Our county's technical colleges teach mobile robotics and need one common driving base for students to build on.
We ask for the design of a small 3D printed tank chassis with sprung suspension, to be bought by open tender.

1. We need 100 a year, in small lots, assembled. Battery, motor driver and controller are ours.
2. It carries 2.5 kg on a flat top of at least 110 x 80 mm, with a way beneath the top for our cables.
3. Without loose leads it is at most 270 mm long, 190 mm wide and 90 mm high. It weighs at most 800 g.
4. With the payload it drives straight, steers and turns on the spot on smooth floors (friction up to 0.6). At 6 V it reaches 0.4 m/s on the level and climbs a 15 degree ramp.
5. Our driver has two channels of 3 to 7 V and gives each 5 A for a short time. Each motor needs at least 100 mm of free lead.
6. Every point of support under the tracks can rise by at least 5 mm on its own. Standing with the payload, the body clears the floor by at least 10 mm.
7. It survives a jammed track at 6 V until our fuse acts, the whole laden weight on one point of support at a kerb, and a run into a wall at full speed.
8. It works in dry rooms at 10 to 30 °C. Hard pulling comes in spells of up to 5 minutes.
9. Gears are closed in, and loose leads can't drop into the driven end of a track.
10. Tracks, motors and bearings are of kinds that several suppliers sell. A college technician can change a track, a wheel or a ready-wired motor with small hand tools.
11. The maker is a small 3D printing shop. No moulds or press tools will be made, and one person assembles at a bench.

# The design

I start with the weight. I budget 695 g for the base; with 2.5 kg on top that makes 3.2 kg, or 31 N. Spread over twelve road wheels, each carries 2.6 N. At a kerb one wheel may have to take all 31 N.

**How much pull**

Turning on the spot asks the most. With tracks at 114.4 mm centres and 138 mm between the first and last wheels, sideways scrub at a friction of 0.6 needs 0.6 x 31 x 138 / (4 x 114.4) = 5.6 N per track. I estimate another 2.5 N for rolling, so 8.1 N in all. The ramp needs less: 31 x sin 15° / 2 + 2.5 = 6.5 N.

The tracks are bought model tank tracks, 40 mm wide with a 9.35 mm pitch, 50 links a side. A nine-tooth sprocket has a pitch radius of 13.7 mm and moves the track 84 mm a turn. The motors are brushed 370s: 12,000 rpm at 6 V, 5 mN m at work, 18 mN m and 4 A when stalled.

Two gear stages of 44:10 and 44:16 give 12.1:1, and at 93% a stage only 3.8 N per track. A third stage of 44:16 brings 33.3:1, 0.134 N m at the sprocket and 9.8 N. Stalled, the sprocket gets 0.48 N m and pulls 35 N. Free speed is 12,000 / 33.3 x 84 mm / 60 = 0.5 m/s.

**Where the motors go**

Low down between the tracks would be the tidy place, but two cans in line with their shafts need 2 x (31 + 10.5) = 83 mm, and the tracks are only 74.4 mm apart. Staggered, they would fit, but left and right would need different gear cases. So they lie across the tail, above and behind the sprockets, terminals outward, each on its own gear case. The gears step forward and down to the sprocket. In their covers the motors then stand at 82 mm, above the 72 mm deck, which the height limit allows. The covers are printed cups, 3.2 mm clear of the cans and pierced 4 mm wide; two screws hold each to the motor plate and the case.

Printed gears would fail. The stalled output gear carries 480 / 11 = 44 N on teeth 4.2 mm wide, about 44 / (4.2 x 0.5 x 0.4) = 52 MPa, which is around the yield of PETG. The pinions and intermediate wheels are therefore brass and the output gear is steel, all hobbed. The two intermediate clusters turn on hardened 2 mm pins. The second pin sees that 44 N near the middle of a 15 mm span, over 200 MPa at stall, and shocks from the floor come on top, so I don't use soft pins.

The 4 mm output shaft runs in two 684 ball bearings, one in the gear cover and one in a neck on the motor plate. The track's middle is 28.4 mm beyond the second bearing. Left overhung, the shaft would bend under 35 x 28.4 = 1,000 N mm. A bronze bush in the rear skirt, 13.4 mm past the track's middle, cuts this to about 320 N mm.

**Getting 5 mm from each wheel**

Fixed wheels give no rise. A rocking beam for each pair lets one wheel up only by pushing the other down. Six separate arms with their own springs would work, but need six springs and six anchors a side. I hang two forked arms on one pivot, like scissors, with a level spring squeezed between them. Three such bogies carry six wheels.

Each arm but the last is 18.2 mm long, and hangs 37° below level. Twenty degrees of swing lifts the wheel 18.2 x (sin 37° - sin 17°) = 5.6 mm. The spring gives 1.8 N/mm and is fitted 0.6 mm short of its free length, so a wheel stays down until it carries about its empty share. The payload lifts the wheels a little over 2 mm. The rearmost arm is cranked for a larger wheel and has a second, upright spring that also takes up track slack.

At the kerb, printed stops on side plate and skirt take the arm at the end of its travel, so the spring isn't crushed. The last arm has it worst, with its axle 20.5 mm out at full lift. With the stop's load taken 6.4 mm from the pivot, it is 31 x 20.5 / 6.4 = 99 N, and the pivot takes about 70 N. At the middle of its 42 mm span that makes 70 x 42 / 4 / 6.28 = 117 MPa in a 4 mm steel pivot. The 2 mm wheel axles see about 70 MPa. The arm's two printed legs see 31 x 14.1 / (2 x 4 x 6.6² / 6) = 7.5 MPa, and each stop, with 50 N some 2 mm from its root, 50 x 2 / (4.8 x 4.8² / 6) = 5.4 MPa, small beside PETG's yield near 50 MPa.

**Keeping a loose track in its lane**

Each track runs in a 42 mm bay between side plate and skirt. Its guide horns run between the wheel discs and hold it within 0.75 mm, so its edges stay off the walls. The upper run needs support: sagging 5 to 6 mm there, its horns would strike the posts at x = -7.4 and 25.4. Printed ledges under the track's edges lift it over the posts and need no rollers. The idler axle has two pairs of blind seats, 4.6 mm apart. A worn track goes on the slacker seat with one link fewer. That replaces a screw tensioner, at the price of coarse steps.

**Printing and buying**

With no moulds allowed and 100 sets a year, the structure, wheels and sprockets are printed in PETG. Plates lie flat, with posts and stops rising from them. Arms lie down, so that layers run along the legs. Round bores that must fit closely are reamed. Pivots, axles, shafts and gears are turned, with hobbing or milling where needed. Motors, tracks, bearings, bushes, dowel pins and screws are stock kinds. Tapping screws cut their own thread in the plastic.

The deck is 3 mm thick with ribs below. If a single 3 mm rib strip carried the whole 25 N across 60 mm, it would see 25 x 60 / 4 / (3 x 7.6² / 6) = 13 MPa. A slot 27 mm wide and 3 mm high runs through the front rim and ribs for cables. Wings 1.6 mm thick reach out from the deck over both tracks and keep leads off their upper runs. The motor leads are soldered, folded back and held under tape, and leave the can cover over the edge of the motor plate, with at least 115 mm free beyond it.

**Building it and getting back in**

The drives are built first: pins and bearings, motor with its pinion, case, can cover, gears, grease, gear cover. The bogies are pinned into the side plates on the bench, where the pivot screws can be reached. The plates go up to the hull, the drives slide in from behind, and eight screws a side go through each plate. Sprocket, idler, skirts, guard, track and deck follow. The rear skirt must find its place on the shaft before its screws are tightened.

A track comes off by lifting off the deck and pushing out one pin. Most wheels are slow to change, as their lock screws lie under the side plate: track, guard, skirts and side plate come off first, which also frees the drive, and then the bogie is unscrewed from the plate. A motor means taking the drive out, taking off its can cover, opening its gear cover and lifting out the two clusters, which hide a motor screw. I accept this for a narrow chassis with no access holes.

**Against the request**

- 100 a year, assembled: met, with no moulds or press tools.
- Payload and top: met by calculation; without its wings the deck is 130 mm long and at least 91 mm wide, with six screw wells.
- Size: met, 243 x 171 x 82 mm.
- Mass: not shown yet. The 695 g is my budget against 800 g, and parts printed solid could break the limit. Before release the infill must be set and the parts' masses added up; the first set will be weighed.
- Speed: met by calculation, about 0.47 m/s on the level.
- Ramp and turning: met by calculation, 6.5 and 8.1 N needed of 9.8 N. Grip on the ramp is to be tested. So is driving straight, as nothing measures the motors' speeds.
- Leads: met, with at least 115 mm of free lead. Supply: met at 6 V, where a stalled motor draws 4 A. At 7 V it draws about 4 x 7 / 6 = 4.7 A, too close to the driver's 5 A to settle on a nominal figure. The stall current must be measured on cold motors, and a winding that passes 5 A changed.
- Wheel rise: met from the unladen stand, 5.6 mm at the least; with the payload on, about 3 mm of it is left. Whether the colleges mean 5 mm from the laden stand is still to be asked; if so, it is missed and the arms need over 7 mm of travel.
- Clearance: met, about 12.7 mm laden. With every arm on its stop it falls to 9.4 mm. The arms hang below the body, the last one's screw to about 6 mm from the floor.
- Kerb: met by calculation. Jammed track and wall: to be tested. The track and idler meet a wall first, so the two front posts are 10 mm wide. Tail first, the can covers meet it, about 4 mm ahead of the gear cases.
- Five-minute pulls: to be tested. I expect about eight minutes before a bare can reaches the 70 °C that its printed plate bears. A stall must be cut off by the fuse. Bare steel at 70 °C burns a finger in about a second, so each can has its pierced cover. It slows the cooling, so the pulls must be tested with it on, in a room at 30 °C. If the can passes 70 °C within five minutes, the motor plate needs a plastic that bears more heat.
- Dry rooms at 10 to 30 °C: met apart from those pulls, as the plastic bears 70 °C and bare steel needs no coating in dry air.
- Closed gears and guarded leads: met. A roof over the sprocket alone would leave the upper run ahead of it and the lower rear of the sprocket open, and in reverse the upper run would carry a fallen lead into the teeth. So the deck's wings cover the upper run from 2 mm behind the track's nose to past the front edge of the guard, and the guard's rear wall goes down to 24 mm, level with the lowest tooth. That wall is 33 mm behind the track's last point on the floor, where a 15° ramp has risen 33 x tan 15° = 9 mm, so it clears. The guard's side is an open frame, but its roof reaches out over it.
- Stock kinds and hand tools: met, though wheels and motors take time, and a spare motor must be ordered with a knurled shaft and come with its pinion pressed on.

Some weak spots remain. Hard laden turns can pull the first or last arm up to its stop. Only pivot friction damps the springs. The deck's wings are thin and would bend on to the tracks under the payload, which belongs on the thicker deck between them. There is no brake, and no seal against dust.

design.py (build123d, millimetres) builds the pieces and their assembly, and ends with product, the parts list, where each made piece names the folder of its shop programs. Its other words: bodies: what moves as one, the first standing still; joins: how the copies of a body hold; joints: a tree, each at 0 in the pose drawn; stops: copies that meet at the end of a range; couples: gears, screws, belts and cables; rolls: how it runs on the floor; springs: their two ends; cables: drawn only; order: each copy with the way it comes from, and how far; show: about six seconds of the product at work; along: threaded on before the wire is fixed; carries: the load of its use; yearly: how many are made in a year; spec: the ratings, loads, sizes and flows of such a product; drives: what moves each axis; tools: tool points with their payload. Part 1 of 2:

FILE: design.py
"""Printed tracked chassis: two 370 motors, two spur gear cases and six sprung scissor bogies.

x runs from nose to tail, +y is the right side, z is up. Handed pieces are drawn for the right side and mirrored.
"""
import math
from functools import cache

from build123d import *


SIDES = {"left": -1, "right": 1}
OUT = (0, 1, 0)
BASE = (Align.CENTER, Align.CENTER, Align.MIN)

# Fits and screw holes
PILOT = 1.6  # for 2 mm tapping screws
CLEAR = 2.4
GAP = 0.3  # between printed pieces that move
LEAD_IN, LAYER = 0.3, 0.2
BOSS_R = 2.6
PRESS = 0.05  # of bearings and bushes in reamed seats
RUNNING = 0.05  # of pins and shafts in reamed holes
SINK_D, SINK = 4.4, 1.8  # counterbore that takes the whole head of a tapping screw

# Widths from the centre plane
HULL_IN, HULL_OUT, HULL_LEDGE = 30, 33, 34.2
PLATE = 3.2
BAY = 42  # between side plate and skirt: 1 each side of the track, which its horns keep within 0.75
BAY_BEVEL = 0.6  # leads the links in between plate and skirt
SKIRT_IN = HULL_OUT + PLATE + BAY
SKIRT_OUT = SKIRT_IN + PLATE
TRACK_Y = SKIRT_IN - BAY / 2

# Deck
DECK_TOP, DECK_T = 72, 3
NOSE_X, DECK_END = -66, 64
DECK_HALF, DECK_TAIL_HALF = 45.5, 56
SHOULDER_FROM, SHOULDER_TO = 25, 39
DECK_HOLE_XS, DECK_HOLE_Y = (-60, -6.5, 47), 28.5
DECK_HOLE_D, DECK_POST_R, DECK_SCREW_Z = 5.5, 4.4, 64.6
DECK_RIB_XS = (-34, 3, DECK_HOLE_XS[2])
WING_FROM, WING_TO, WING_IN, WING_OUT, WING_T = -105, 82, 25, 82, 1.6  # over the tracks, back to the guards
CABLE_SLOT_W, CABLE_SLOT_H = 27, 3

# Hull
HULL_TOP, HULL_BOTTOM, HULL_END = 61.4, 28, 58.5
RIB_T, RIB_XS = 3, (NOSE_X + 1.5, -31, 6.5, 46.5)
RIB_BOTTOM, RIB_HAUNCH = 47.4, 6.6
BRACE_X, BRACE_L, BRACE_W, BRACE_T, BRACE_ANGLE = -7, 118, 8, 3, 27
HULL_SCREWS = [(-57, 37), (-35, 37), (0, 49), (12, 37)]
LUG_R, LUG_T, LUG_STEP = 5, HULL_OUT - HULL_IN, 4

# Side plates and skirts
PLATE_TOP, PLATE_BOTTOM, PLATE_NOSE, PLATE_END = 53.2, 28, -96, 73
LOBE_BOTTOM, LOBE_FOOT, LOBE_ROOT, LOBE_R, LOBE_BLEND = 15, 8.8, 11.1, 7, 6
SEAM_X, SEAM_STEP_X, SEAM_STEP_Z, SEAM = 4.5, 8.5, 30.5, 0.3
SKIRT_NOSE, SKIRT_END = -100, 96.7
FRONT_SLOT, REAR_SLOT = (-40.8, 40.6, 41, 11.6), (46.4, 42, 32, 11.6)  # x, z, length, height
POSTS = [(-70.3, 36.4, 45.4), (-7.4, 35.5, 46), (25.4, 35.7, 44.9)]  # x, lower and upper screw
POST_W, POST_TOP = 6, 48.4
BEAM_W, BEAM_BOTTOM, NOTCH_HALF = 10, 38.4, 5.2  # the two front posts, which take a knock on the idler
TAIL_SCREW, TAIL_POST_W = (67.5, 42), 6.6
POCKET = 2.4  # blind seats in the skirts

# Track, of the kind that is sold as a spare for model tanks
PITCH, TRACK_W, LINKS = 9.35, 40, 50
LINK_IN, LINK_OUT, GROUSER = 1.6, 0.3, 3.2  # inner face, outer face and grouser, from the pin line
KNUCKLE_R, LINK_PIN_D = 1.5, 1
WINDOW_Y, WINDOW_W, WINDOW_END = 9, 3.4, 6.3
HORN_Y, HORN_T, HORN_H = 5.4, 1.6, 4.2
PIN_Z = GROUSER
RUN_X, RUN_LINKS = -74.3, 16  # the run on the ground

# Bogies
BOGIE_X, BOGIE_STEP, PIVOT_D = -53.5, 52.5, 4
BOGIE_XS = [BOGIE_X + k * BOGIE_STEP for k in range(3)]
ARM, ARM_ANGLE, ARM_TRAVEL = 18.2, 37, 20
ARM_H, ARM_TIP, LEG_T = 6.6, 3.5, 4
ARM_HALF = BAY / 2 - GAP
LEG_IN = ARM_HALF - LEG_T
KNUCKLE_IN, KNUCKLE_OUT, KNUCKLE_BORE = 4, 11.6, PIVOT_D + 0.1
BRIDGE_FROM, BRIDGE_TO = 3.7, 9.5
BLOCK_W, BLOCK_FACE, BLOCK_TOP, BLOCK_BACK = 8.4, 8.5, 10.6, 14
WHEEL_R, TAIL_WHEEL_R, TAIL_WHEEL_STEP, WHEEL_HUB_R = 7.75, 8.75, 0.6, 3.1
DISC_IN, DISC_OUT, DISC_BEVEL = HORN_Y + HORN_T / 2 + GAP, LEG_IN - 0.4, 1.9
WHEEL_HOLES, WHEEL_HOLE_D, WHEEL_RIM, WHEEL_SHOULDER = 5, 3, 1.5, 0.4
AXLE_D, AXLE_L, GROOVE_D, GROOVE_W = 2, 43, 1.3, 1
BUSH, LARGE_BUSH = (2.04, 4, 3), (3.04, 6, 4)  # bore, outside and length to ISO 2795
BUSH_OUT = LEG_IN - GAP / 2  # the bushes stand proud of the discs, and take the side thrust
LOCK_Y, LOCK_BOSS_W, LOCK_BOSS_END, LOCK_BOSS_TOP = 21.7, 4.4, 24, 4.6
AXLE_END = LOCK_BOSS_END - 0.2  # from the middle of the fork to the open end
TAIL_REACH = 18.2
LOCK_L, TAIL_LOCK_L = 5, 6  # the lock screws bear on their points, with their heads clear of the bosses
WHEEL_Z, TAIL_WHEEL_Z = PIN_Z + LINK_IN + WHEEL_R, PIN_Z + LINK_IN + TAIL_WHEEL_R
WHEEL_REACH = ARM * math.cos(math.radians(ARM_ANGLE))
PIVOT_Z = WHEEL_Z + ARM * math.sin(math.radians(ARM_ANGLE))
PIVOT_FOOT_D, PIVOT_FOOT_L, PIVOT_THREAD, PIVOT_SCREW_L = 3.2, LUG_T + PLATE, 5, 4
PIVOT_L, PIVOT_SLOT = PIVOT_FOOT_L + BAY + POCKET - GAP, (1, 0.8)  # the slot's width and depth
STOP_L, STOP_HALF, STOP_TAPER = 4, 4.5, 1
BUMP_FROM, BUMP_TO, BUMP_TOP = 4, 8.8, 6.8  # along the arm, and above the pivot
# 1.8 N/mm: a wheel starts to give at its share of the empty weight, has risen 2 of its 5.6 mm under the payload, and meets its stop at 6.6 N
SPRING_D, SPRING_WIRE, SPRING_COILS, SPRING_FITTED, SPRING_FREE = 5.5, 0.6, 6, 20, 20.6
SPRING_RISE, SPRING_SEAT_D, SPRING_SEAT = 6.6, 6.2, 1.5
TAIL_SPRING_X, TAIL_SPRING_Z = 68, 20

# Idler, track skid and sprocket
IDLER, IDLER_R, IDLER_HUB_R, IDLER_PHASE = (-91.5, 45.5), 10.5, 5.6, 205.5
IDLER_AXLE_D, IDLER_AXLE_L, AXLE_BOSS_D, AXLE_BOSS_L = 3, 40, 7, BAY / 2 - LEG_IN
IDLER_SEATS = [IDLER, (IDLER[0] + 4, IDLER[1] + 2.2)]  # the second eases the track by half a link: a worn one is set with it and one link less
SKID, SKID_R, SKID_W = (57.5, 50.9), 7.3, 4.5
POST_SKID_L = 10
SKID_TILT, SKID_LEAD = -2, 6.6  # how the link lies on the skid
OUTPUT = (87.5, 38.5)
SPROCKET_TEETH, SPROCKET_PHASE = 9, -30
TOOTH_LAG = 3  # degrees from the middle of a link to the middle of its window
SPROCKET_PITCH_R = PITCH / 2 / math.sin(math.pi / SPROCKET_TEETH)
SPROCKET_ROOT_R, SPROCKET_TIP_R, SPROCKET_T = 11.2, 15, 2.4
# Up to the knee, beyond the links' plates, the flanks are steeper than the angle of friction, so that a slack track can't climb them
TOOTH_W, TOOTH_FLANK, TOOTH_KNEE_R, TOOTH_TIP_W = 3.5, 4, 14, 2.2
SPROCKET_HUB_R, SPROCKET_NECK_R, SPROCKET_END = 6.5, 5, 11
STEADY_R, STEADY_Y = 8, TRACK_Y + SPROCKET_END + 0.4  # the skirt's boss round the end of the shaft

# Motor: 370 size, two M3 holes 17 mm apart
MOTOR = (119, 65)
MOTOR_D, MOTOR_L, MOTOR_BOSS_D, MOTOR_BOSS_L = 24.4, 31, 6.4, 1.7
MOTOR_SHAFT_D, MOTOR_SHAFT_L, MOTOR_HOLES, MOTOR_TURN = 2, 10.5, 17, 6
MOTOR_BOSS_SEAT = MOTOR_BOSS_D + 0.1
MOTOR_SCREW_HEAD, MOTOR_SCREW_L, MOTOR_THREAD = 5.7, 5, 2.6  # ISO 7380 M3; it enters the can by 1.8, of the 2 that are allowed
TAG_R, TAG_H = 9.3, 2.5
TAPE_W, TAPE_T = 15.5, 0.3
LEAD_D, LEAD_ANGLES = 1.3, {"red": 58, "black": 122}  # where the leads lie under the tape

# Gear case
COVER_Y, CASE_Y, MOTOR_PLATE_Y, MOTOR_Y, NECK_Y = 2, 6.8, 21.8, 25, 31.6
TAPE_Y = MOTOR_Y + MOTOR_L - TAPE_W
CASE_WALL, CASE_FRONT, CASE_BOTTOM, CASE_R = 1.6, 69.6, 30.5, 12.8
CASE_BACK, CASE_CREST, CASE_CHIN = 66.5, (100.5, 73), (128, 46)
SUMP_R, SUMP_Y, SUMP_BEVEL, NECK_R = 13.6, 17.6, 3.8, 7.5
STRUT_X, STRUT_KNEE, STRUT_CROTCH, STRUT_TOP = 53.5, 21.2, 11.8, 58
BULKHEAD_T, BULKHEAD_BLOCK_L = 2.4, 9
STRUT_SCREWS, BULKHEAD_SCREWS = [(56, 35), (56, 44)], [(69.4, 34), (69.4, 48)]
CASE_SCREWS = [(75.5, 56), (102.5, 34), (126.3, 49.5), (103.5, 69.3)]
DOWELS = [(75.5, 48), (128, 57)]  # they run from the motor plate through the case into the cover

# Can cover, which keeps fingers off the hot motor; the leads leave it between its rim and the edge of the motor plate
CAN_COVER_R, CAN_COVER_T, CAN_COVER_ROOM, CAN_COVER_SEAT = 15.4, 1.6, 38, 2.4
CAN_COVER_SCREWS, CAN_POST_R, CAN_GAP_R = CASE_SCREWS[2:], 3.4, 13
VENT_W, VENT_L, VENT_TURNS = 4, 30, (*range(-40, 141, 30), *range(190, 272, 27))  # clear of the screw posts

# Gears, 33.3 : 1
MODULE, SHIFT, BACKLASH = 0.5, 0.3, 0.07
MOTOR_TEETH, PINION_TEETH, WHEEL_TEETH = 10, 16, 44
RATIO = WHEEL_TEETH / MOTOR_TEETH * (WHEEL_TEETH / PINION_TEETH) ** 2
FIRST_ANGLE = 240
GEAR_PIN_D, GEAR_PIN_L, GEAR_PIN_Y = 2, 20, 3.9
GEAR_PIN_SLIP = GEAR_PIN_D + RUNNING  # in the clusters, the case and the cover; in the motor plate the pins stand tight
CLUSTER_Y, CLUSTER_L, GEAR_WHEEL_BORE, GEAR_W = 7, 14.6, 5, 3
SPIGOT_D, THRUST_HUB = GEAR_WHEEL_BORE + 0.04, 0.6
FIRST_TEETH_Z, SECOND_TEETH_Z = (THRUST_HUB, 9.5), (THRUST_HUB + GEAR_W, 8.7)
RELIEF_D, FIRST_RELIEF_L, SECOND_RELIEF_L = 2.3, 5.3, 4.4
MOTOR_PINION_Y, MOTOR_PINION_L = MOTOR_Y - MOTOR_SHAFT_L, 6  # pressed on flush with the shaft's end
MOTOR_PINION_D, MOTOR_PINION_BORE, MOTOR_KNURL_D = 6.2, 2, 2.04  # topped; it passes the seat of the motor's boss
OUTPUT_GEAR_Y, OUTPUT_GEAR_L, OUTPUT_TEETH_Z = 7, 19.6, (4.2, 8.4)
OUTPUT_HUB_D, OUTPUT_HUB_END, OUTPUT_NOSE_D, GRUB_Z, GRUB_L = 11, 14.4, 5.6, 11.4, 4
SHAFT_D, SHAFT_Y, SHAFT_FLAT, JOURNAL_D, JOURNAL_L = 4, 2.6, 1.5, 3, 5
SHAFT_L = TRACK_Y + SPROCKET_END + JOURNAL_L - SHAFT_Y
GEAR_FLAT_L, SPROCKET_FLAT_FROM = 5, NECK_Y - SHAFT_Y
GEAR_FLAT_FROM = OUTPUT_GEAR_Y + GRUB_Z - SHAFT_Y - GEAR_FLAT_L / 2
OUTPUT_BORE = SHAFT_D + 0.02
BEARING_684 = (4, 5.6, 6, 9, 4)  # bore, inner ring, outer ring, outside, width
BEARING_LIP, BEARING_LIP_D = 0.8, 7.8

# Rear guard
GUARD_T, GUARD_ROOF, GUARD_TAB_T, GUARD_TAB_SEAT, GUARD_SINK_D = 4, 1.6, 3.4, 2.4, 4.6
GUARD_TOP = [(77.4, 63.2), (88, 63.2), (104.5, 54), (111.1, 38.1)]
GUARD_SCREW, GUARD_TAB_SCREW, GUARD_SINK = (84.8, 46.3), (86.2, 58.8), 1.6
GUARD_WALL_END, GUARD_BOSS_L, GUARD_EYE_R = 44, 4, 4.7
GUARD_CHEEK, GUARD_FOOT = 92, 24  # front of the cheek, and the height to which cheek and rear wall go down


def polar(centre, radius, angle):
    return centre[0] + radius * math.cos(math.radians(angle)), centre[1] + radius * math.sin(math.radians(angle))


def heading(a, b):
    return math.degrees(math.atan2(b[1] - a[1], b[0] - a[0]))


def hung(x, z):
    """A point beside the pivot of an arm as it hangs, in the arm's own frame."""
    return polar((0, 0), math.hypot(x, z), heading((0, 0), (x, z)) + ARM_ANGLE)


MESH = MODULE * (PINION_TEETH + WHEEL_TEETH) / 2
FIRST = polar(MOTOR, MODULE * (MOTOR_TEETH + WHEEL_TEETH) / 2, FIRST_ANGLE)
SECOND = polar(OUTPUT, MESH, heading(OUTPUT, FIRST) + math.degrees(math.acos(math.dist(OUTPUT, FIRST) / 2 / MESH)))
MOTOR_SCREWS = [polar(MOTOR, MOTOR_HOLES / 2, MOTOR_TURN + half) for half in (0, 180)]
TAIL_AXLE = hung(TAIL_REACH, TAIL_WHEEL_Z - PIVOT_Z)
SKIRT_SCREWS = [(x, z) for x, *heights in POSTS for z in heights] + [TAIL_SCREW]
POST_XS = [x for x, *_ in POSTS] + [TAIL_SCREW[0]]
PLATE_SCREWS = HULL_SCREWS + STRUT_SCREWS + BULKHEAD_SCREWS
PIVOTS = [(x, PIVOT_Z) for x in BOGIE_XS]
DECK_HOLES = [(x, side * DECK_HOLE_Y) for x in DECK_HOLE_XS for side in SIDES.values()]


def side_plane(y):
    """The plane of the side view at y: its coordinates are x and z."""
    return Plane.XZ.offset(-y)


def rounded(corners):
    """An outline through (x, y) or (x, y, corner radius)."""
    with BuildSketch() as outline:
        Polygon(*[corner[:2] for corner in corners], align=None)
        for x, y, radius in (corner for corner in corners if len(corner) == 3):
            fillet(outline.vertices().sort_by_distance((x, y, 0))[0], radius)
    return outline.sketch


def bridged_seat(plane, diameter):
    """Two steps of one layer under a screw seat that is printed as a ceiling, so that its beads bridge from wall to wall"""
    with BuildPart() as steps:
        with BuildSketch(plane):
            Circle(diameter / 2)
            Rectangle(diameter, CLEAR, mode=Mode.INTERSECT)
        extrude(amount=-LAYER)
        with BuildSketch(plane):
            Rectangle(CLEAR, CLEAR)
        extrude(amount=-2 * LAYER)
    return steps.part


def rods(places, diameter, y0, y1, lead_in=0):
    """Cylinders along y, as bosses or holes; a lead-in widens the end at y0."""
    way = math.copysign(1, y1 - y0)
    with BuildPart() as cylinders:
        with Locations(*[Plane((x, y0, z), z_dir=(0, way, 0)) for x, z in places]):
            Cylinder(diameter / 2, abs(y1 - y0), align=BASE)
            if lead_in:
                Cone(diameter / 2 + lead_in, diameter / 2, lead_in, align=BASE)
    return cylinders.part


# ---------------------------------------------------------------- deck and hull

def make_deck():
    """Origin on the seam with the hull."""
    top = DECK_TOP - HULL_TOP
    under = top - DECK_T
    with BuildPart() as deck:
        with BuildSketch(Plane.XY.offset(under)):
            with BuildLine():
                Polyline((NOSE_X, 0), (NOSE_X, DECK_HALF), (SHOULDER_FROM, DECK_HALF))
                TangentArc((SHOULDER_FROM, DECK_HALF), (SHOULDER_TO, DECK_TAIL_HALF), tangent=(1, 0))
                Polyline((SHOULDER_TO, DECK_TAIL_HALF), (DECK_END, DECK_TAIL_HALF), (DECK_END, 0))
                mirror(about=Plane.XZ)
            make_face()
        extrude(amount=DECK_T)
        with BuildSketch(Plane.XY.offset(top - WING_T)):  # wings that keep leads off the upper runs of the tracks
            with Locations(*[((WING_FROM + WING_TO) / 2, side * (WING_IN + WING_OUT) / 2) for side in SIDES.values()]):
                RectangleRounded(WING_TO - WING_FROM, WING_OUT - WING_IN, 6)
        extrude(amount=WING_T)
        with BuildSketch():  # front rim, cross ribs and posts
            with Locations((RIB_XS[0], 0)):
                Rectangle(RIB_T, 2 * HULL_LEDGE)
            with Locations(*[(x, 0) for x in DECK_RIB_XS]):
                Rectangle(RIB_T, 2 * HULL_OUT)
            with Locations(*[(DECK_HOLE_XS[0], side * (HULL_LEDGE - RIB_T / 2)) for side in SIDES.values()]):
                Rectangle(2 * (DECK_HOLE_XS[0] - NOSE_X), RIB_T)
            with Locations(*DECK_HOLES):
                Circle(DECK_POST_R)
        extrude(amount=under)
        with BuildSketch(Plane.YZ):  # cable slot through rim and ribs
            half = CABLE_SLOT_W / 2
            add(rounded([(-half, 0), (half, 0), (half - 2, CABLE_SLOT_H, 2.5), (2 - half, CABLE_SLOT_H, 2.5)]))
        extrude(amount=-NOSE_X + 1, both=True, mode=Mode.SUBTRACT)
        with Locations(*[(x, y, top) for x, y in DECK_HOLES]):
            CounterBoreHole(CLEAR / 2, DECK_HOLE_D / 2, DECK_TOP - DECK_SCREW_Z)
        for x, y in DECK_HOLES:
            add(bridged_seat(Plane((x, y, DECK_SCREW_Z - HULL_TOP)), DECK_HOLE_D), mode=Mode.SUBTRACT)
    return deck.part


def make_hull():
    with BuildPart() as hull:
        with BuildSketch(side_plane(HULL_IN)):  # side wall, which stands on the three pivot lugs
            Polygon((NOSE_X, HULL_BOTTOM), (HULL_END, HULL_BOTTOM), (HULL_END, PLATE_TOP), (HULL_END - 7, HULL_TOP), (NOSE_X, HULL_TOP), align=None)
            with Locations(*[(x + LUG_R + GAP, HULL_BOTTOM) for x in BOGIE_XS[:2]]):
                Rectangle(LUG_STEP, 2 * LUG_STEP, align=(Align.MIN, Align.CENTER))
        extrude(amount=HULL_OUT - HULL_IN, dir=OUT)
        with BuildSketch(side_plane(HULL_OUT)):  # ledge over the side plate
            Polygon((NOSE_X, PLATE_TOP + 0.2), (RIB_XS[-1] + RIB_T / 2, PLATE_TOP + 0.2), (RIB_XS[-1] + RIB_T / 2, HULL_TOP), (NOSE_X, HULL_TOP), align=None)
        extrude(amount=HULL_LEDGE - HULL_OUT, dir=OUT)
        for x, z in HULL_SCREWS:  # screw blocks
            with BuildSketch(Plane.YZ.offset(x)):
                Polygon((HULL_IN, z - 3), (HULL_IN, z + 7), (HULL_IN - 4, z + 3), (HULL_IN - 4, z - 3), align=None)
            extrude(amount=BOSS_R, both=True)
        with Locations(*[(x, DECK_HOLE_Y, HULL_TOP - 10) for x in DECK_HOLE_XS]):
            Cylinder(3.4, 10, align=BASE)
        mirror(about=Plane.XZ)
        for x in RIB_XS:
            with BuildSketch(Plane.YZ.offset(x)):
                half = [(HULL_IN - RIB_HAUNCH, RIB_BOTTOM), (HULL_IN, RIB_BOTTOM - RIB_HAUNCH), (HULL_IN, HULL_TOP)]
                Polygon(*half, *[(-y, z) for y, z in reversed(half)], align=None)
            extrude(amount=RIB_T / 2, both=True)
        with BuildSketch(Plane.XY.offset(HULL_TOP)):  # cross brace
            with Locations((BRACE_X, 0)):
                Rectangle(BRACE_L, BRACE_W, rotation=BRACE_ANGLE)
                Rectangle(BRACE_L, BRACE_W, rotation=-BRACE_ANGLE)
                Circle(1, mode=Mode.SUBTRACT)
        extrude(amount=-BRACE_T)
        with Locations(*[(x, y, HULL_TOP) for x, y in DECK_HOLES]):
            Hole(PILOT / 2, 7)
        for side in SIDES.values():
            add(rods(HULL_SCREWS, PILOT, side * HULL_OUT, side * (HULL_IN - 4)), mode=Mode.SUBTRACT)
            add(rods(STRUT_SCREWS, CLEAR, side * HULL_OUT, side * HULL_IN), mode=Mode.SUBTRACT)
    return hull.part


def make_pivot_lug():
    """It rides on the foot of a pivot and carries the hull's wall; as it comes with the track unit, its screw is driven on the bench."""
    top = HULL_BOTTOM - PIVOT_Z
    with BuildPart() as lug:
        with BuildSketch():
            add(rounded([(-LUG_R, top), (-LUG_R, -LUG_R, 4.5), (LUG_R, -LUG_R, 4.5), (LUG_R, top)]))
        extrude(amount=LUG_T)
        Hole((PIVOT_FOOT_D + RUNNING) / 2)
    return lug.part


# ---------------------------------------------------------------- side plates, skirts and guards

def lobe(x):
    """Corners of the lobe round a pivot, from front to rear."""
    return [(x - LOBE_ROOT, PLATE_BOTTOM, LOBE_BLEND), (x - LOBE_FOOT, LOBE_BOTTOM, LOBE_R), (x + LOBE_FOOT, LOBE_BOTTOM, LOBE_R), (x + LOBE_ROOT, PLATE_BOTTOM, LOBE_BLEND)]


FIRST_LOBE = [(BOGIE_X - LOBE_ROOT, 26.6, 4.5), *lobe(BOGIE_X)[1:]]


def bay_wall(outline, way):
    """A plate from y = 0 outward, with a bevel round the face that looks that way, into the bay."""
    with BuildPart() as wall:
        with BuildSketch(side_plane(0)):
            add(outline)
        extrude(amount=PLATE, dir=OUT)
        chamfer(wall.faces().sort_by(Axis.Y)[-1 if way > 0 else 0].outer_wire().edges(), BAY_BEVEL)
    return wall.part


def idler_boss(y, way):
    """Both blind seats of the idler's axle"""
    face = y + way * AXLE_BOSS_L
    depth = (IDLER_AXLE_L - BAY) / 2 + AXLE_BOSS_L + GAP
    with BuildPart() as boss:
        with BuildSketch(side_plane(y)):
            with Locations(tuple(sum(pair) / 2 for pair in zip(*IDLER_SEATS))):
                SlotCenterToCenter(math.dist(*IDLER_SEATS), AXLE_BOSS_D, rotation=heading(*IDLER_SEATS))
        extrude(amount=AXLE_BOSS_L, dir=(0, way, 0))
        add(rods(IDLER_SEATS, IDLER_AXLE_D + 0.25, face, face - way * depth, 0.2), mode=Mode.SUBTRACT)
    return boss.part


def wedge(half, lower=0):
    """The outline under a pivot that both arms hang on."""
    apex = (ARM_H / 2 + 0.02 + lower) / math.cos(math.radians(ARM_ANGLE))
    shoulder, foot = apex + half * math.tan(math.radians(ARM_ANGLE)), LOBE_BOTTOM + BAY_BEVEL - PIVOT_Z
    return rounded([(0, -apex), (-half, -shoulder), (-half, foot), (half, foot), (half, -shoulder)])


def arm_stops(xs, y, way):
    """Under each pivot the wedge, tapered at its end to go in between the arms, and above it the saddle that ends their travel."""
    rise = ARM_TRAVEL - ARM_ANGLE
    near, far = (polar(polar((0, 0), along, rise), ARM_H / 2 + 0.02, rise + 90) for along in (BUMP_FROM, BUMP_TO))
    saddle = [(2, ARM_H / 2 + 0.7), near, far, (far[0], BUMP_TOP)]
    with BuildPart() as stop:
        for reach, outline in ((STOP_L - STOP_TAPER, wedge(STOP_HALF)), (STOP_L, wedge(STOP_HALF - STOP_TAPER, BAY_BEVEL))):
            with BuildSketch(side_plane(way * reach)):
                add(outline)
        loft()
        with BuildSketch(side_plane(-way * BAY_BEVEL)):
            add(wedge(STOP_HALF))
        extrude(amount=BAY_BEVEL + STOP_L - STOP_TAPER, dir=(0, way, 0))
        with BuildSketch(side_plane(-way * BAY_BEVEL)):  # saddle
            Polygon(*saddle, *[(-x, z) for x, z in reversed(saddle)], align=None)
        extrude(amount=BAY_BEVEL + STOP_L, dir=(0, way, 0))
    return [Pos(x, y, PIVOT_Z) * stop.part for x in xs]


def skid(y0, y1):
    """The arched ledge that lifts the edge of the track's upper run"""
    with BuildPart() as ledge:
        with BuildSketch(side_plane(y0)):
            with Locations(SKID):
                Circle(SKID_R)
            with Locations((SKID[0], PLATE_TOP)):
                Rectangle(2 * SKID_R, SKID_R, align=(Align.CENTER, Align.MIN), mode=Mode.INTERSECT)
        extrude(amount=abs(y1 - y0), dir=(0, y1 - y0, 0))
    return ledge.part


def post_skids(xs, foot, y0, y1):
    """Arches that carry the edges of the upper run when a load slackens it, so that its horns pass over the posts"""
    with BuildPart() as arches:
        for x in xs:
            with BuildSketch(side_plane(y0)):
                with Locations((x, PLATE_TOP - SKID_R)):
                    Circle(SKID_R)
                with Locations((x, foot)):
                    Rectangle(POST_SKID_L, 2 * SKID_R, align=(Align.CENTER, Align.MIN), mode=Mode.INTERSECT)
            extrude(amount=abs(y1 - y0), dir=(0, y1 - y0, 0))
    return arches.part


@cache
def make_right_side_plate():
    """y = 0 on the face that lies on the hull."""
    middle, cup = PLATE + BAY / 2, TAIL_SPRING_Z + SPRING_FITTED - SPRING_SEAT
    nose = [(PLATE_NOSE, PLATE_TOP, 4.5), (PLATE_NOSE, 34.5, 5)]
    with BuildPart() as plate:
        add(bay_wall(rounded([*nose, *FIRST_LOBE, *lobe(BOGIE_XS[1]), *lobe(BOGIE_XS[2]), (PLATE_END, PLATE_BOTTOM, 3), (PLATE_END, PLATE_TOP, 3)]), 1))
        with BuildSketch(side_plane(0)):  # foot of the skid
            with Locations((SKID[0], PLATE_TOP)):
                Rectangle(2 * math.sqrt(SKID_R**2 - (PLATE_TOP - SKID[1]) ** 2), 2 * BAY_BEVEL, align=(Align.CENTER, Align.MAX))
        extrude(amount=PLATE, dir=OUT)
        add(skid(0, PLATE + SKID_W))
        with BuildSketch(side_plane(PLATE)):  # posts that carry the skirts
            for x, low, high in POSTS:
                high = min(high, POST_TOP - POST_W / 2)
                with Locations((x, (low + high) / 2)):
                    SlotCenterToCenter(high - low, POST_W, rotation=90)
            for x in POST_XS[:2]:
                front, rear = x - BEAM_W / 2, x + BEAM_W / 2
                add(rounded([(front, BEAM_BOTTOM, 1.5), (rear, BEAM_BOTTOM, 1.5), (rear, POST_TOP, 4), (front, POST_TOP, 4)]))
            with Locations((TAIL_SCREW[0], cup)):
                RectangleRounded(TAIL_POST_W, TAIL_POST_W, 1, align=(Align.CENTER, Align.MIN))
        extrude(amount=BAY, dir=OUT)
        with BuildSketch(Plane.YZ.offset(POST_XS[1])):  # room for the middle bogie's spring block, under the beam
            bottom, ramp = POSTS[1][1] - POST_W / 2, 8.4
            Polygon((middle - NOTCH_HALF - ramp, bottom), (middle + NOTCH_HALF + ramp, bottom), (middle + NOTCH_HALF, BEAM_BOTTOM), (middle - NOTCH_HALF, BEAM_BOTTOM), align=None)
        extrude(amount=POST_W, both=True, mode=Mode.SUBTRACT)
        with Locations((TAIL_SPRING_X, middle, cup)):  # cup of the tail spring, between the sprocket's rows of teeth
            Cylinder(SPRING_SEAT_D / 2 + 1.1, 2 * SPRING_SEAT, align=BASE)
            Cylinder(SPRING_SEAT_D / 2, SPRING_SEAT, align=BASE, mode=Mode.SUBTRACT)
        add(arm_stops(BOGIE_XS, PLATE, 1))
        add(post_skids(POST_XS, POST_TOP - 4.4, PLATE - BAY_BEVEL, PLATE + SKID_W))
        add(idler_boss(PLATE, 1))
        add(rods(PIVOTS, PIVOT_FOOT_D + RUNNING, 0, PLATE), mode=Mode.SUBTRACT)
        add(rods(SKIRT_SCREWS, PILOT, PLATE + BAY, PLATE + BAY - 6), mode=Mode.SUBTRACT)
        add(rods(PLATE_SCREWS, CLEAR, 0, PLATE), mode=Mode.SUBTRACT)
        add(rods(PLATE_SCREWS, SINK_D, PLATE - SINK, PLATE + SKID_W), mode=Mode.SUBTRACT)  # no head stands in the track's lane
    return plate.part


def make_left_side_plate():
    return mirror(make_right_side_plate(), about=Plane.XZ)


@cache
def make_right_front_skirt():
    """y = 0 on the inner face."""
    nose = [(SKIRT_NOSE, PLATE_TOP, 8), (SKIRT_NOSE, 38.6, 8.5)]
    with BuildSketch() as outline:
        add(rounded([*nose, *FIRST_LOBE, *lobe(BOGIE_XS[1])[:2], (SEAM_STEP_X, LOBE_BOTTOM, LOBE_R), (SEAM_STEP_X, SEAM_STEP_Z), (SEAM_X, SEAM_STEP_Z), (SEAM_X, PLATE_TOP)]))
        with Locations(FRONT_SLOT[:2]):
            RectangleRounded(*FRONT_SLOT[2:], 3.5, mode=Mode.SUBTRACT)
    with BuildPart() as skirt:
        add(bay_wall(outline.sketch, -1))
        add(arm_stops(BOGIE_XS[:2], 0, -1))
        add(post_skids(POST_XS[:2], POST_TOP + GAP, BAY_BEVEL, -SKID_W))
        add(idler_boss(0, -1))
        add(rods(PIVOTS[:2], PIVOT_D + GAP, 0, POCKET, LEAD_IN), mode=Mode.SUBTRACT)
        add(rods(SKIRT_SCREWS[:4], CLEAR, 0, PLATE), mode=Mode.SUBTRACT)
    return skirt.part


def make_left_front_skirt():
    return mirror(make_right_front_skirt(), about=Plane.XZ)


@cache
def make_right_rear_skirt():
    """y = 0 on the inner face. Its bush steadies the end of the output shaft; the skirt finds its place on the shaft before its screws are drawn up."""
    seam = [(SEAM_X + SEAM, PLATE_TOP), (SEAM_X + SEAM, SEAM_STEP_Z + SEAM), (SEAM_STEP_X + SEAM, SEAM_STEP_Z + SEAM), (SEAM_STEP_X + SEAM, PLATE_BOTTOM)]
    steady, (_, bush_d, bush_l) = STEADY_Y - SKIRT_IN, LARGE_BUSH
    with BuildSketch() as outline:
        add(rounded([*seam, *lobe(BOGIE_XS[2]), (SKIRT_END, PLATE_BOTTOM + 1, 8), (SKIRT_END, PLATE_TOP, 14)]))
        with Locations(REAR_SLOT[:2]):
            RectangleRounded(*REAR_SLOT[2:], 3, mode=Mode.SUBTRACT)
    with BuildPart() as skirt:
        add(bay_wall(outline.sketch, -1))
        with BuildSketch(side_plane(0)):  # round boss on the top edge
            with Locations(SKID):
                Circle(SKID_R)
            with Locations(REAR_SLOT[:2]):
                RectangleRounded(*REAR_SLOT[2:], 3, mode=Mode.SUBTRACT)
        extrude(amount=PLATE, dir=OUT)
        add(arm_stops(BOGIE_XS[2:], 0, -1))
        add(skid(0, -SKID_W))
        add(post_skids(POST_XS[2:], POST_TOP + GAP, BAY_BEVEL, -SKID_W))
        add(rods([OUTPUT], 2 * STEADY_R, 0, steady))
        add(rods([GUARD_SCREW], 2 * BOSS_R, 0, -GUARD_BOSS_L))
        add(rods([OUTPUT], bush_d - PRESS, steady, steady + bush_l, LEAD_IN), mode=Mode.SUBTRACT)
        add(rods([OUTPUT], bush_d - 2 * WHEEL_SHOULDER, steady, steady + bush_l + 2), mode=Mode.SUBTRACT)
        add(rods(PIVOTS[2:], PIVOT_D + GAP, 0, POCKET, LEAD_IN), mode=Mode.SUBTRACT)
        add(rods([*SKIRT_SCREWS[4:], SKID], CLEAR, 0, PLATE), mode=Mode.SUBTRACT)
        add(rods([GUARD_SCREW], PILOT, 0.8 - GUARD_BOSS_L, PLATE), mode=Mode.SUBTRACT)
    return skirt.part


def make_left_rear_skirt():
    return mirror(make_right_rear_skirt(), about=Plane.XZ)


@cache
def make_right_guard():
    """A roof over the sprocket and a wall behind it, with an open frame on the skirt and a tab on the motor plate. y = 0 on the skirt."""
    front, ridge, eave, tip = GUARD_TOP
    inner = MOTOR_Y - SKIRT_OUT
    wall_end = (eave[0] + (tip[0] - eave[0]) * (eave[1] - GUARD_WALL_END) / (eave[1] - tip[1]), GUARD_WALL_END)
    under = front[1] - GUARD_ROOF
    ceiling = [(wall_end[0] - 1.7, wall_end[1]), (eave[0] - 1.3, eave[1] - 1.1), (ridge[0] - 0.4, under)]
    outline = rounded([(*front, 0.8), (81.4, 42.2, 4.3), (*tip, 0.8), eave, ridge])
    with BuildPart() as guard:
        with BuildSketch(side_plane(0)):
            add(outline)
            with Locations(GUARD_SCREW):
                Circle(GUARD_EYE_R)
            add(rounded([(82.8, under), (88, 47.6, 5), *ceiling]), mode=Mode.SUBTRACT)
        extrude(amount=GUARD_T, dir=OUT)
        with BuildSketch(side_plane(inner)):
            add(outline)
            Polygon((front[0], under), (front[0], tip[1]), tip, (tip[0], GUARD_WALL_END), *ceiling, align=None, mode=Mode.SUBTRACT)
        extrude(amount=-inner, dir=OUT)
        with BuildSketch(side_plane(inner)):  # wall behind the sprocket
            Polygon(ceiling[1], ceiling[0], (ceiling[0][0], GUARD_FOOT), (wall_end[0], GUARD_FOOT), wall_end, eave, align=None)
        extrude(amount=GUARD_T - inner, dir=OUT)
        with BuildSketch(side_plane(0)):  # cheek between the skirt and that wall
            Polygon((GUARD_CHEEK, 43), (GUARD_CHEEK, 30), (GUARD_CHEEK + 6, GUARD_FOOT), (wall_end[0], GUARD_FOOT), wall_end, align=None)
        extrude(amount=GUARD_T, dir=OUT)
        with BuildSketch(Plane.YZ.offset(GUARD_TAB_SCREW[0])):  # tab under the roof
            foot = GUARD_TAB_SCREW[1] - BOSS_R - 0.4
            Polygon((inner, foot), (inner + GUARD_TAB_T, foot), (inner + GUARD_TAB_T + under - foot, under), (inner, under), align=None)
        extrude(amount=GUARD_SINK_D / 2 + 1.4, both=True)
        for (x, z), seat, back, mouth in ((GUARD_SCREW, GUARD_T - GUARD_SINK, 0, GUARD_T), (GUARD_TAB_SCREW, inner + GUARD_TAB_SEAT, inner, inner + 12)):
            add(rods([(x, z)], CLEAR, seat, back), mode=Mode.SUBTRACT)
            add(rods([(x, z)], GUARD_SINK_D, seat, mouth), mode=Mode.SUBTRACT)
            add(bridged_seat(Plane((x, seat, z), x_dir=(1, 0, 0), z_dir=OUT), GUARD_SINK_D), mode=Mode.SUBTRACT)
    return guard.part


def make_left_guard():
    return mirror(make_right_guard(), about=Plane.XZ)


# ---------------------------------------------------------------- suspension and wheels

def swing_arm(hand, tail=False):
    """A fork along +x from its pivot, with a spring block. The leg on the side of hand is blind; the other takes the axle's lock screw."""
    half = ARM_H / 2
    axle = TAIL_AXLE if tail else (ARM, 0)
    with BuildPart() as arm:
        with BuildSketch(side_plane(LEG_IN)):  # legs
            if tail:  # cranked up to the larger wheel
                heel = axle[0] - 2
                Polygon((BRIDGE_FROM, -half), (heel, -half), polar(axle, 3.8, ARM_ANGLE - 90), axle, (heel - 2, half), (BRIDGE_FROM, half), align=None)
                with Locations(axle):
                    Circle(3.8)
            else:
                add(rounded([(BRIDGE_FROM, -half), (ARM + ARM_TIP, -half, 1.5), (ARM + ARM_TIP, half, 2), (BRIDGE_FROM, half)]))
        extrude(amount=LEG_T, dir=OUT)
        mirror(about=Plane.XZ)
        with Locations(((BRIDGE_FROM + BRIDGE_TO) / 2, 0, 0)):
            Box(BRIDGE_TO - BRIDGE_FROM, 2 * ARM_HALF, ARM_H)
        for y0, y1 in ((KNUCKLE_OUT + GAP, ARM_HALF), (-KNUCKLE_OUT, -KNUCKLE_IN)):  # knuckles that interleave with the other arm's
            with BuildSketch(side_plane(y0)):
                Circle(half)
                Rectangle(BRIDGE_FROM, ARM_H, align=(Align.MIN, Align.CENTER))
            extrude(amount=y1 - y0, dir=OUT)
            for mouth, end in ((y0, y1), (y1, y0)):
                add(rods([(0, 0)], KNUCKLE_BORE, mouth, end, LEAD_IN), mode=Mode.SUBTRACT)
        ledge = TAIL_SPRING_Z + SPRING_SEAT - PIVOT_Z
        if tail:
            back = [hung(12.6, BLOCK_TOP), hung(12.6, ledge), hung(20.6, ledge), hung(20.6, ledge - 3.6), (BLOCK_BACK + 1, half), (BLOCK_BACK + 1, -half)]
        else:
            back = [hung(12, BLOCK_TOP), (BLOCK_BACK, 12.5), (BLOCK_BACK, -half)]
        with BuildSketch(side_plane(0)):  # spring block
            Polygon((BRIDGE_FROM, -half), (BRIDGE_FROM, half), hung(BLOCK_FACE, 2.5), hung(BLOCK_FACE, BLOCK_TOP), *back, align=None)
        extrude(amount=BLOCK_W / 2, both=True)
        with Locations(Rot(0, -ARM_ANGLE, 0)):  # spring seats
            with Locations(Plane((SPRING_FITTED / 2, 0, SPRING_RISE), z_dir=(-1, 0, 0))):
                Cylinder(SPRING_SEAT_D / 2, SPRING_SEAT, align=BASE, mode=Mode.SUBTRACT)
            if tail:
                with Locations((TAIL_SPRING_X - BOGIE_XS[2], 0, ledge - SPRING_SEAT)):
                    Cylinder(SPRING_SEAT_D / 2, SPRING_SEAT, align=BASE, mode=Mode.SUBTRACT)
        with BuildSketch(side_plane(-hand * LEG_IN)):  # boss of the lock screw, which stands out toward the hull
            with Locations((axle[0], -half)):
                RectangleRounded(LOCK_BOSS_W, half + (axle[1] + 2.6 if tail else LOCK_BOSS_TOP), 0.6, align=(Align.CENTER, Align.MIN))
        extrude(amount=LOCK_BOSS_END - LEG_IN, dir=(0, -hand, 0))
        with Locations((axle[0], -hand * LOCK_Y, axle[1])):
            Cylinder(PILOT / 2, ARM_H + 1, rotation=(180 if tail else 0, 0, 0), align=BASE, mode=Mode.SUBTRACT)
        add(rods([axle], AXLE_D + GAP, -hand * LOCK_BOSS_END, hand * (AXLE_L - AXLE_END + 0.2), LEAD_IN), mode=Mode.SUBTRACT)
    return arm.part


def make_right_hand_arm():
    """Trails on the right side and leads on the left."""
    return swing_arm(1)


def make_left_hand_arm():
    """Trails on the left side and leads on the right."""
    return swing_arm(-1)


def make_right_tail_arm():
    return swing_arm(1, tail=True)


def make_left_tail_arm():
    return swing_arm(-1, tail=True)


def twin_wheel(radius, hub_radius, bush, relief=0):
    """Two pierced discs on one hub; their flat backs guide the track's horns. Each end has a seat for a bush"""
    seat, floor = (bush[1] - PRESS) / 2, BUSH_OUT - bush[2]
    step = [(radius - relief, DISC_IN + DISC_BEVEL - relief), (radius - relief, SPROCKET_END), (radius, SPROCKET_END + relief)] if relief else [(radius, DISC_IN + DISC_BEVEL)]
    with BuildPart() as wheel:
        with BuildSketch(Plane.XZ):
            half = [(hub_radius, DISC_IN), (radius - DISC_BEVEL, DISC_IN), *step, (radius, DISC_OUT - LEAD_IN), (radius - LEAD_IN, DISC_OUT),
                    (seat + LEAD_IN, DISC_OUT), (seat, DISC_OUT - LEAD_IN), (seat, floor), (seat - WHEEL_SHOULDER, floor)]
            Polygon(*half, *[(r, -z) for r, z in reversed(half)], align=None)
        revolve(axis=Axis.Z)
        with PolarLocations(radius - WHEEL_RIM - WHEEL_HOLE_D / 2, WHEEL_HOLES):
            Hole(WHEEL_HOLE_D / 2)
    return wheel.part


def make_road_wheel():
    return twin_wheel(WHEEL_R, WHEEL_HUB_R, BUSH)


def make_tail_wheel():
    """Stepped where it comes up beside the sprocket's teeth"""
    return twin_wheel(TAIL_WHEEL_R, WHEEL_HUB_R, BUSH, TAIL_WHEEL_STEP)


def make_idler():
    return twin_wheel(IDLER_R, IDLER_HUB_R, LARGE_BUSH)


def make_sprocket():
    """Two rows of teeth on a hub with a D bore. z = 0 in the middle of the track."""
    neck, row = NECK_Y + 0.4 - TRACK_Y, WINDOW_Y + SPROCKET_T / 2
    foot = SPROCKET_ROOT_R - 0.5
    flank = [(r, TOOTH_W / 2 - (r - SPROCKET_ROOT_R) * math.tan(math.radians(TOOTH_FLANK))) for r in (foot, TOOTH_KNEE_R)]
    half_tooth = [flank[0], (*flank[1], 1.5), (SPROCKET_TIP_R, TOOTH_TIP_W / 2, 0.4)]
    with BuildPart() as sprocket:
        with BuildSketch(Plane.XZ):
            Polygon((0, neck), (SPROCKET_NECK_R, neck), (SPROCKET_NECK_R, -row - 1.5), (SPROCKET_HUB_R, -row), (SPROCKET_HUB_R, SPROCKET_END), (0, SPROCKET_END), align=None)
        revolve(axis=Axis.Z)
        with BuildSketch(Plane.XY.offset(WINDOW_Y), Plane.XY.offset(-WINDOW_Y)):
            Circle(SPROCKET_ROOT_R)
            with PolarLocations(0, SPROCKET_TEETH):
                add(rounded([*[(r, -w, *blend) for r, w, *blend in half_tooth], *reversed(half_tooth)]))
        extrude(amount=SPROCKET_T / 2, both=True)
        with BuildSketch(Plane.XY.offset(neck)):  # D bore, a push fit as printed
            Circle(SHAFT_D / 2 + 0.125)
            with Locations((SHAFT_FLAT + 0.125, 0)):
                Rectangle(SHAFT_D, SHAFT_D, align=(Align.MIN, Align.CENTER), mode=Mode.SUBTRACT)
        extrude(amount=SPROCKET_END - neck, mode=Mode.SUBTRACT)
        with Locations((0, 0, neck)):
            Cone(SHAFT_D / 2 + 0.5, SHAFT_FLAT, 1, align=BASE, mode=Mode.SUBTRACT)
        Cylinder(PILOT / 2, SPROCKET_HUB_R, rotation=(0, 90, 0), align=BASE, mode=Mode.SUBTRACT)
    return sprocket.part


def make_pivot():
    """Its foot runs through side plate and lug, and the M2 screw seats on its end, steel on steel; a blade holds it by the slot"""
    foot, shank = PIVOT_FOOT_D / 2, PIVOT_D / 2
    with BuildPart() as pivot:
        with BuildSketch(Plane.XZ):
            Polygon((0, 0), (foot - 0.15, 0), (foot, LEAD_IN), (foot, PIVOT_FOOT_L), (shank, PIVOT_FOOT_L), (shank, PIVOT_L - LEAD_IN), (shank - LEAD_IN, PIVOT_L), (0, PIVOT_L), align=None)
        revolve(axis=Axis.Z)
        Cylinder(1, PIVOT_THREAD, align=BASE, mode=Mode.SUBTRACT)
        Cylinder(0.8, PIVOT_THREAD + 1.5, align=BASE, mode=Mode.SUBTRACT)
        with Locations((0, 0, PIVOT_L - PIVOT_SLOT[1])):
            Box(PIVOT_D, *PIVOT_SLOT, align=BASE, mode=Mode.SUBTRACT)
    return pivot.part


def make_wheel_axle():
    """The point of the lock screw stands in the groove"""
    with BuildPart() as axle:
        Cylinder(AXLE_D / 2, AXLE_L, align=BASE)
        chamfer(axle.edges().group_by(Axis.Z)[-1], 0.2)
        with BuildSketch(Plane.XY.offset(AXLE_END - LOCK_Y)):
            Circle(AXLE_D)
            Circle(GROOVE_D / 2, mode=Mode.SUBTRACT)
        extrude(amount=GROOVE_W / 2, both=True, mode=Mode.SUBTRACT)
    return axle.part


def make_spring():
    """The room that the coil takes as fitted; its free length is 0.6 more"""
    with BuildPart() as spring:
        Cylinder(SPRING_D / 2, SPRING_FITTED, align=BASE)
        Hole(SPRING_D / 2 - SPRING_WIRE)
    return spring.part


# ---------------------------------------------------------------- gear case

def case_outline(wall=0):
    """The side view of the gear case, or the room inside a wall."""
    crest_x, crest_z = CASE_CREST
    shoulder = (MOTOR[0] - math.sqrt(CASE_R**2 - (crest_z - MOTOR[1]) ** 2), crest_z)
    rear = (MOTOR[0] + CASE_R, MOTOR[1])
    with BuildSketch() as outline:
        with BuildLine():
            Polyline((crest_x - 12.5, CASE_BACK), (77, CASE_BACK), (CASE_FRONT, STRUT_TOP), (CASE_FRONT, CASE_BOTTOM), (103, CASE_BOTTOM), CASE_CHIN, (rear[0], 55), rear)
            ThreePointArc(rear, (MOTOR[0], MOTOR[1] + CASE_R), shoulder)
            Line(shoulder, CASE_CREST)
            TangentArc((crest_x - 12.5, CASE_BACK), CASE_CREST, tangent=(1, 0))
        make_face()
        if wall:
            offset(amount=-wall, kind=Kind.INTERSECTION)
    return outline.sketch

@cache
def make_right_gear_case():
    """The wall round the gears, with its sump, and the strut and bulkhead that hold it in the hull."""
    bulkhead = CASE_FRONT + BULKHEAD_T
    with BuildPart() as case:
        with BuildSketch(side_plane(CASE_Y)):
            add(case_outline())
            add(case_outline(CASE_WALL), mode=Mode.SUBTRACT)
            with Locations(*CASE_SCREWS, *DOWELS, GUARD_TAB_SCREW):
                Circle(BOSS_R)
            with Locations(GUARD_TAB_SCREW):
                Rectangle(CASE_WALL, CASE_BACK - GUARD_TAB_SCREW[1] - 1, align=(Align.CENTER, Align.MIN))
            with Locations(CASE_SCREWS[0], DOWELS[0]):
                Rectangle(CASE_SCREWS[0][0] - CASE_FRONT - 1, CASE_WALL, align=(Align.MAX, Align.CENTER))
            with Locations(*MOTOR_SCREWS):
                Circle(MOTOR_SCREW_HEAD / 2 + GAP, mode=Mode.SUBTRACT)
        extrude(amount=MOTOR_PLATE_Y - CASE_Y, dir=OUT)
        with BuildSketch(side_plane(CASE_Y)):  # sump round the output gear
            with Locations(OUTPUT):
                Circle(SUMP_R)
            Polygon(OUTPUT, polar(OUTPUT, SUMP_R, -63), (112, 36.5), align=None)
            add(case_outline(CASE_WALL), mode=Mode.SUBTRACT)
        extrude(amount=SUMP_Y - CASE_Y, dir=OUT)
        add(rods([OUTPUT], 2 * (SUMP_R - CASE_WALL), CASE_Y, SUMP_Y - CASE_WALL), mode=Mode.SUBTRACT)
        with BuildSketch(Plane.XY.offset(CASE_BOTTOM)):
            run = STRUT_KNEE - CASE_Y
            Polygon((STRUT_X, HULL_IN), (STRUT_X, STRUT_KNEE), (STRUT_X + run, CASE_Y), (bulkhead, CASE_Y), (bulkhead, HULL_OUT), (CASE_FRONT, HULL_OUT),
                    (CASE_FRONT, STRUT_CROTCH), (HULL_END + STRUT_KNEE - STRUT_CROTCH, STRUT_CROTCH), (HULL_END, STRUT_KNEE), (HULL_END, HULL_IN), align=None)
        extrude(amount=STRUT_TOP - CASE_BOTTOM)
        for x, z in BULKHEAD_SCREWS:  # screw blocks that run out into the bulkhead
            with BuildSketch(Plane.XY.offset(z)):
                foot = HULL_OUT - BULKHEAD_BLOCK_L
                Polygon((x - BOSS_R, HULL_OUT), (x - BOSS_R, foot), (CASE_FRONT, foot - (CASE_FRONT - x + BOSS_R)), (CASE_FRONT, HULL_OUT), align=None)
            extrude(amount=BOSS_R, both=True)
        add(rods(BULKHEAD_SCREWS, PILOT, HULL_OUT, HULL_OUT - 7.5), mode=Mode.SUBTRACT)
        add(rods(STRUT_SCREWS, PILOT, HULL_IN, HULL_IN - 8.4), mode=Mode.SUBTRACT)
        add(rods([*CASE_SCREWS, GUARD_TAB_SCREW], PILOT, CASE_Y, MOTOR_PLATE_Y), mode=Mode.SUBTRACT)
        add(rods(DOWELS, GEAR_PIN_SLIP, MOTOR_PLATE_Y, CASE_Y, LEAD_IN), mode=Mode.SUBTRACT)
    return case.part


def make_left_gear_case():
    return mirror(make_right_gear_case(), about=Plane.XZ)


@cache
def make_right_gear_cover():
    """Closes the case toward the middle, and carries the inner bearing and the gear pins."""
    outside = BEARING_684[3]
    with BuildPart() as cover:
        with BuildSketch(side_plane(COVER_Y)):
            add(case_outline())
        extrude(amount=CASE_Y - COVER_Y, dir=OUT)
        add(rods([OUTPUT], 2 * SUMP_R, COVER_Y + SUMP_BEVEL, CASE_Y))  # bevelled lid of the sump
        with Locations(Plane((OUTPUT[0], COVER_Y, OUTPUT[1]), z_dir=OUT)):
            Cone(SUMP_R - SUMP_BEVEL, SUMP_R, SUMP_BEVEL, align=BASE)
        add(rods([OUTPUT], outside - PRESS, CASE_Y, COVER_Y + BEARING_LIP, LEAD_IN), mode=Mode.SUBTRACT)
        add(rods([OUTPUT], BEARING_LIP_D, COVER_Y, CASE_Y), mode=Mode.SUBTRACT)
        add(rods([FIRST, SECOND, *DOWELS], GEAR_PIN_SLIP, CASE_Y, GEAR_PIN_Y - 0.3, LEAD_IN), mode=Mode.SUBTRACT)
        add(rods(CASE_SCREWS, CLEAR, COVER_Y, CASE_Y), mode=Mode.SUBTRACT)
    return cover.part


def make_left_gear_cover():
    return mirror(make_right_gear_cover(), about=Plane.XZ)


@cache
def make_right_motor_plate():
    """Carries the motor on the standard face of a 370 can, the gear pins and, in its neck, the outer bearing; a pierced web stays the neck on the bulkhead."""
    outside = BEARING_684[3]
    front = CASE_FRONT + BULKHEAD_T + 0.2
    with BuildPart() as plate:
        with BuildSketch(side_plane(MOTOR_PLATE_Y)):
            add(case_outline())
            with Locations((front, CASE_BOTTOM)):
                Rectangle(10, 2 * DECK_TOP, align=(Align.MAX, Align.CENTER), mode=Mode.SUBTRACT)
        extrude(amount=MOTOR_Y - MOTOR_PLATE_Y, dir=OUT)
        add(rods([OUTPUT], 2 * NECK_R, MOTOR_Y, NECK_Y))
        with BuildSketch(Plane.XY.offset(CASE_BOTTOM)):
            add(rounded([(front, MOTOR_Y), (OUTPUT[0] + NECK_R, MOTOR_Y), (OUTPUT[0] + NECK_R, NECK_Y), (front + 6, NECK_Y, 6), (front + 2, HULL_OUT - 0.2), (front, HULL_OUT - 0.2)]))
            add(rounded([(front + 1.8, MOTOR_Y), (OUTPUT[0] - 5, MOTOR_Y), (OUTPUT[0] - 5, 29.4, 3.6), (front + 1.8, 29.4, 3.6)]), mode=Mode.SUBTRACT)
        extrude(amount=4)
        add(rods([OUTPUT], outside - PRESS, MOTOR_PLATE_Y, NECK_Y - BEARING_LIP, LEAD_IN), mode=Mode.SUBTRACT)
        add(rods([OUTPUT], BEARING_LIP_D, NECK_Y - BEARING_LIP, NECK_Y, LEAD_IN), mode=Mode.SUBTRACT)
        add(rods([FIRST, SECOND, *DOWELS], GEAR_PIN_D, MOTOR_PLATE_Y, GEAR_PIN_Y + GEAR_PIN_L, LEAD_IN), mode=Mode.SUBTRACT)
        add(rods([MOTOR], MOTOR_BOSS_SEAT, MOTOR_Y, MOTOR_PLATE_Y, LEAD_IN), mode=Mode.SUBTRACT)
        add(rods(MOTOR_SCREWS, 3.4, MOTOR_PLATE_Y, MOTOR_Y), mode=Mode.SUBTRACT)
        add(rods([*CASE_SCREWS, GUARD_TAB_SCREW], CLEAR, MOTOR_PLATE_Y, MOTOR_Y), mode=Mode.SUBTRACT)
    return plate.part


def make_left_motor_plate():
    return mirror(make_right_motor_plate(), about=Plane.XZ)


@cache
def make_right_can_cover():
    """A pierced cup that slides over the motor from outside; it is printed standing on its closed end."""
    end, seat = MOTOR_Y + CAN_COVER_ROOM, MOTOR_Y + CAN_COVER_SEAT
    outside = end + CAN_COVER_T
    vents = [MOTOR, *[polar(MOTOR, 5.8 * row, 60 * k / row) for row in (1, 2) for k in range(6 * row)]]
    with BuildPart() as cover:
        add(rods([MOTOR], 2 * (CAN_COVER_R + CAN_COVER_T), MOTOR_Y, outside))
        add(rods([MOTOR], 2 * CAN_COVER_R, MOTOR_Y, end), mode=Mode.SUBTRACT)
        with BuildSketch(side_plane(MOTOR_Y + 4)):  # long vents
            for turn in VENT_TURNS:
                with Locations(polar(MOTOR, CAN_COVER_R + CAN_COVER_T / 2, turn)):
                    Rectangle(2.5 * CAN_COVER_T, VENT_W, rotation=turn)
        extrude(amount=VENT_L, dir=OUT, mode=Mode.SUBTRACT)
        with BuildSketch(side_plane(MOTOR_Y)):  # screw posts, clear of the can and its tape
            with Locations(*CAN_COVER_SCREWS):
                Circle(CAN_POST_R)
            with Locations(MOTOR):
                Circle(CAN_GAP_R, mode=Mode.SUBTRACT)
        extrude(amount=outside - MOTOR_Y, dir=OUT)
        add(rods(vents, VENT_W, end, outside), mode=Mode.SUBTRACT)
        add(rods(CAN_COVER_SCREWS, CLEAR, seat, MOTOR_Y), mode=Mode.SUBTRACT)
        add(rods(CAN_COVER_SCREWS, SINK_D, seat, outside), mode=Mode.SUBTRACT)
        for x, z in CAN_COVER_SCREWS:
            add(bridged_seat(Plane((x, seat, z), x_dir=(1, 0, 0), z_dir=OUT), SINK_D), mode=Mode.SUBTRACT)
    return cover.part


def make_left_can_cover():
    return mirror(make_right_can_cover(), about=Plane.XZ)


# ---------------------------------------------------------------- gears and shaft

def tip_diameter(teeth, shift):
    return MODULE * (teeth + 2 + 2 * shift)


@cache
def involute(teeth, shift):
    """The outline of a 20 degree spur gear, with a tooth on +x."""
    pressure = math.radians(20)
    pitch_r, tip_r = MODULE * teeth / 2, tip_diameter(teeth, shift) / 2
    base_r, root_r = pitch_r * math.cos(pressure), tip_r - 2.25 * MODULE
    thickness = MODULE * (math.pi / 2 + 2 * shift * math.tan(pressure)) - BACKLASH

    def flank(radius, tooth, hand):
        roll = math.acos(min(base_r / radius, 1))
        half = thickness / 2 / pitch_r + math.tan(pressure) - pressure - math.tan(roll) + roll
        return polar((0, 0), radius, 360 * tooth / teeth + hand * math.degrees(half))

    radii = (root_r, (root_r + tip_r) / 2, tip_r)
    edges = []
    for k in range(teeth):
        up, down = [flank(r, k, -1) for r in radii], [flank(r, k, 1) for r in reversed(radii)]
        edges += [Edge.make_three_point_arc(*up), Edge.make_line(up[-1], down[0]), Edge.make_three_point_arc(*down), Edge.make_line(down[-1], flank(root_r, k + 1, -1))]
    return Face(Wire(edges))


def make_motor_pinion():
    with BuildPart() as pinion:
        extrude(involute(MOTOR_TEETH, SHIFT), MOTOR_PINION_L)
        Cylinder(MOTOR_PINION_D / 2, MOTOR_PINION_L, align=BASE, mode=Mode.INTERSECT)
        with Locations((0, 0, MOTOR_PINION_L)):
            CounterSinkHole(MOTOR_PINION_BORE / 2, MOTOR_PINION_BORE / 2 + LEAD_IN, counter_sink_angle=90)
    return pinion.part


def cluster_pinion(teeth_z, relief_from, relief_l):
    """A pinion that runs on its pin, between plain thrust hubs. The gear wheel is pressed on the plain part, against the teeth; there the bore is relieved, as the press closes it."""
    with BuildPart() as pinion:
        Cylinder(SPIGOT_D / 2, CLUSTER_L, align=BASE)
        chamfer(pinion.edges().filter_by(GeomType.CIRCLE), LEAD_IN)
        with BuildSketch(Plane.XY.offset(teeth_z[0])):
            add(involute(PINION_TEETH, SHIFT))
        extrude(amount=teeth_z[1] - teeth_z[0])
        Hole(GEAR_PIN_SLIP / 2)
        with Locations((0, 0, relief_from)):
            Cylinder(RELIEF_D / 2, relief_l, align=BASE, mode=Mode.SUBTRACT)
    return pinion.part


def make_first_pinion():
    return cluster_pinion(FIRST_TEETH_Z, CLUSTER_L - FIRST_RELIEF_L, FIRST_RELIEF_L)


def make_second_pinion():
    return cluster_pinion(SECOND_TEETH_Z, 0, SECOND_RELIEF_L)


def make_gear_wheel():
    with BuildPart() as wheel:
        extrude(involute(WHEEL_TEETH, -SHIFT), GEAR_W)
        Hole(GEAR_WHEEL_BORE / 2)
    return wheel.part
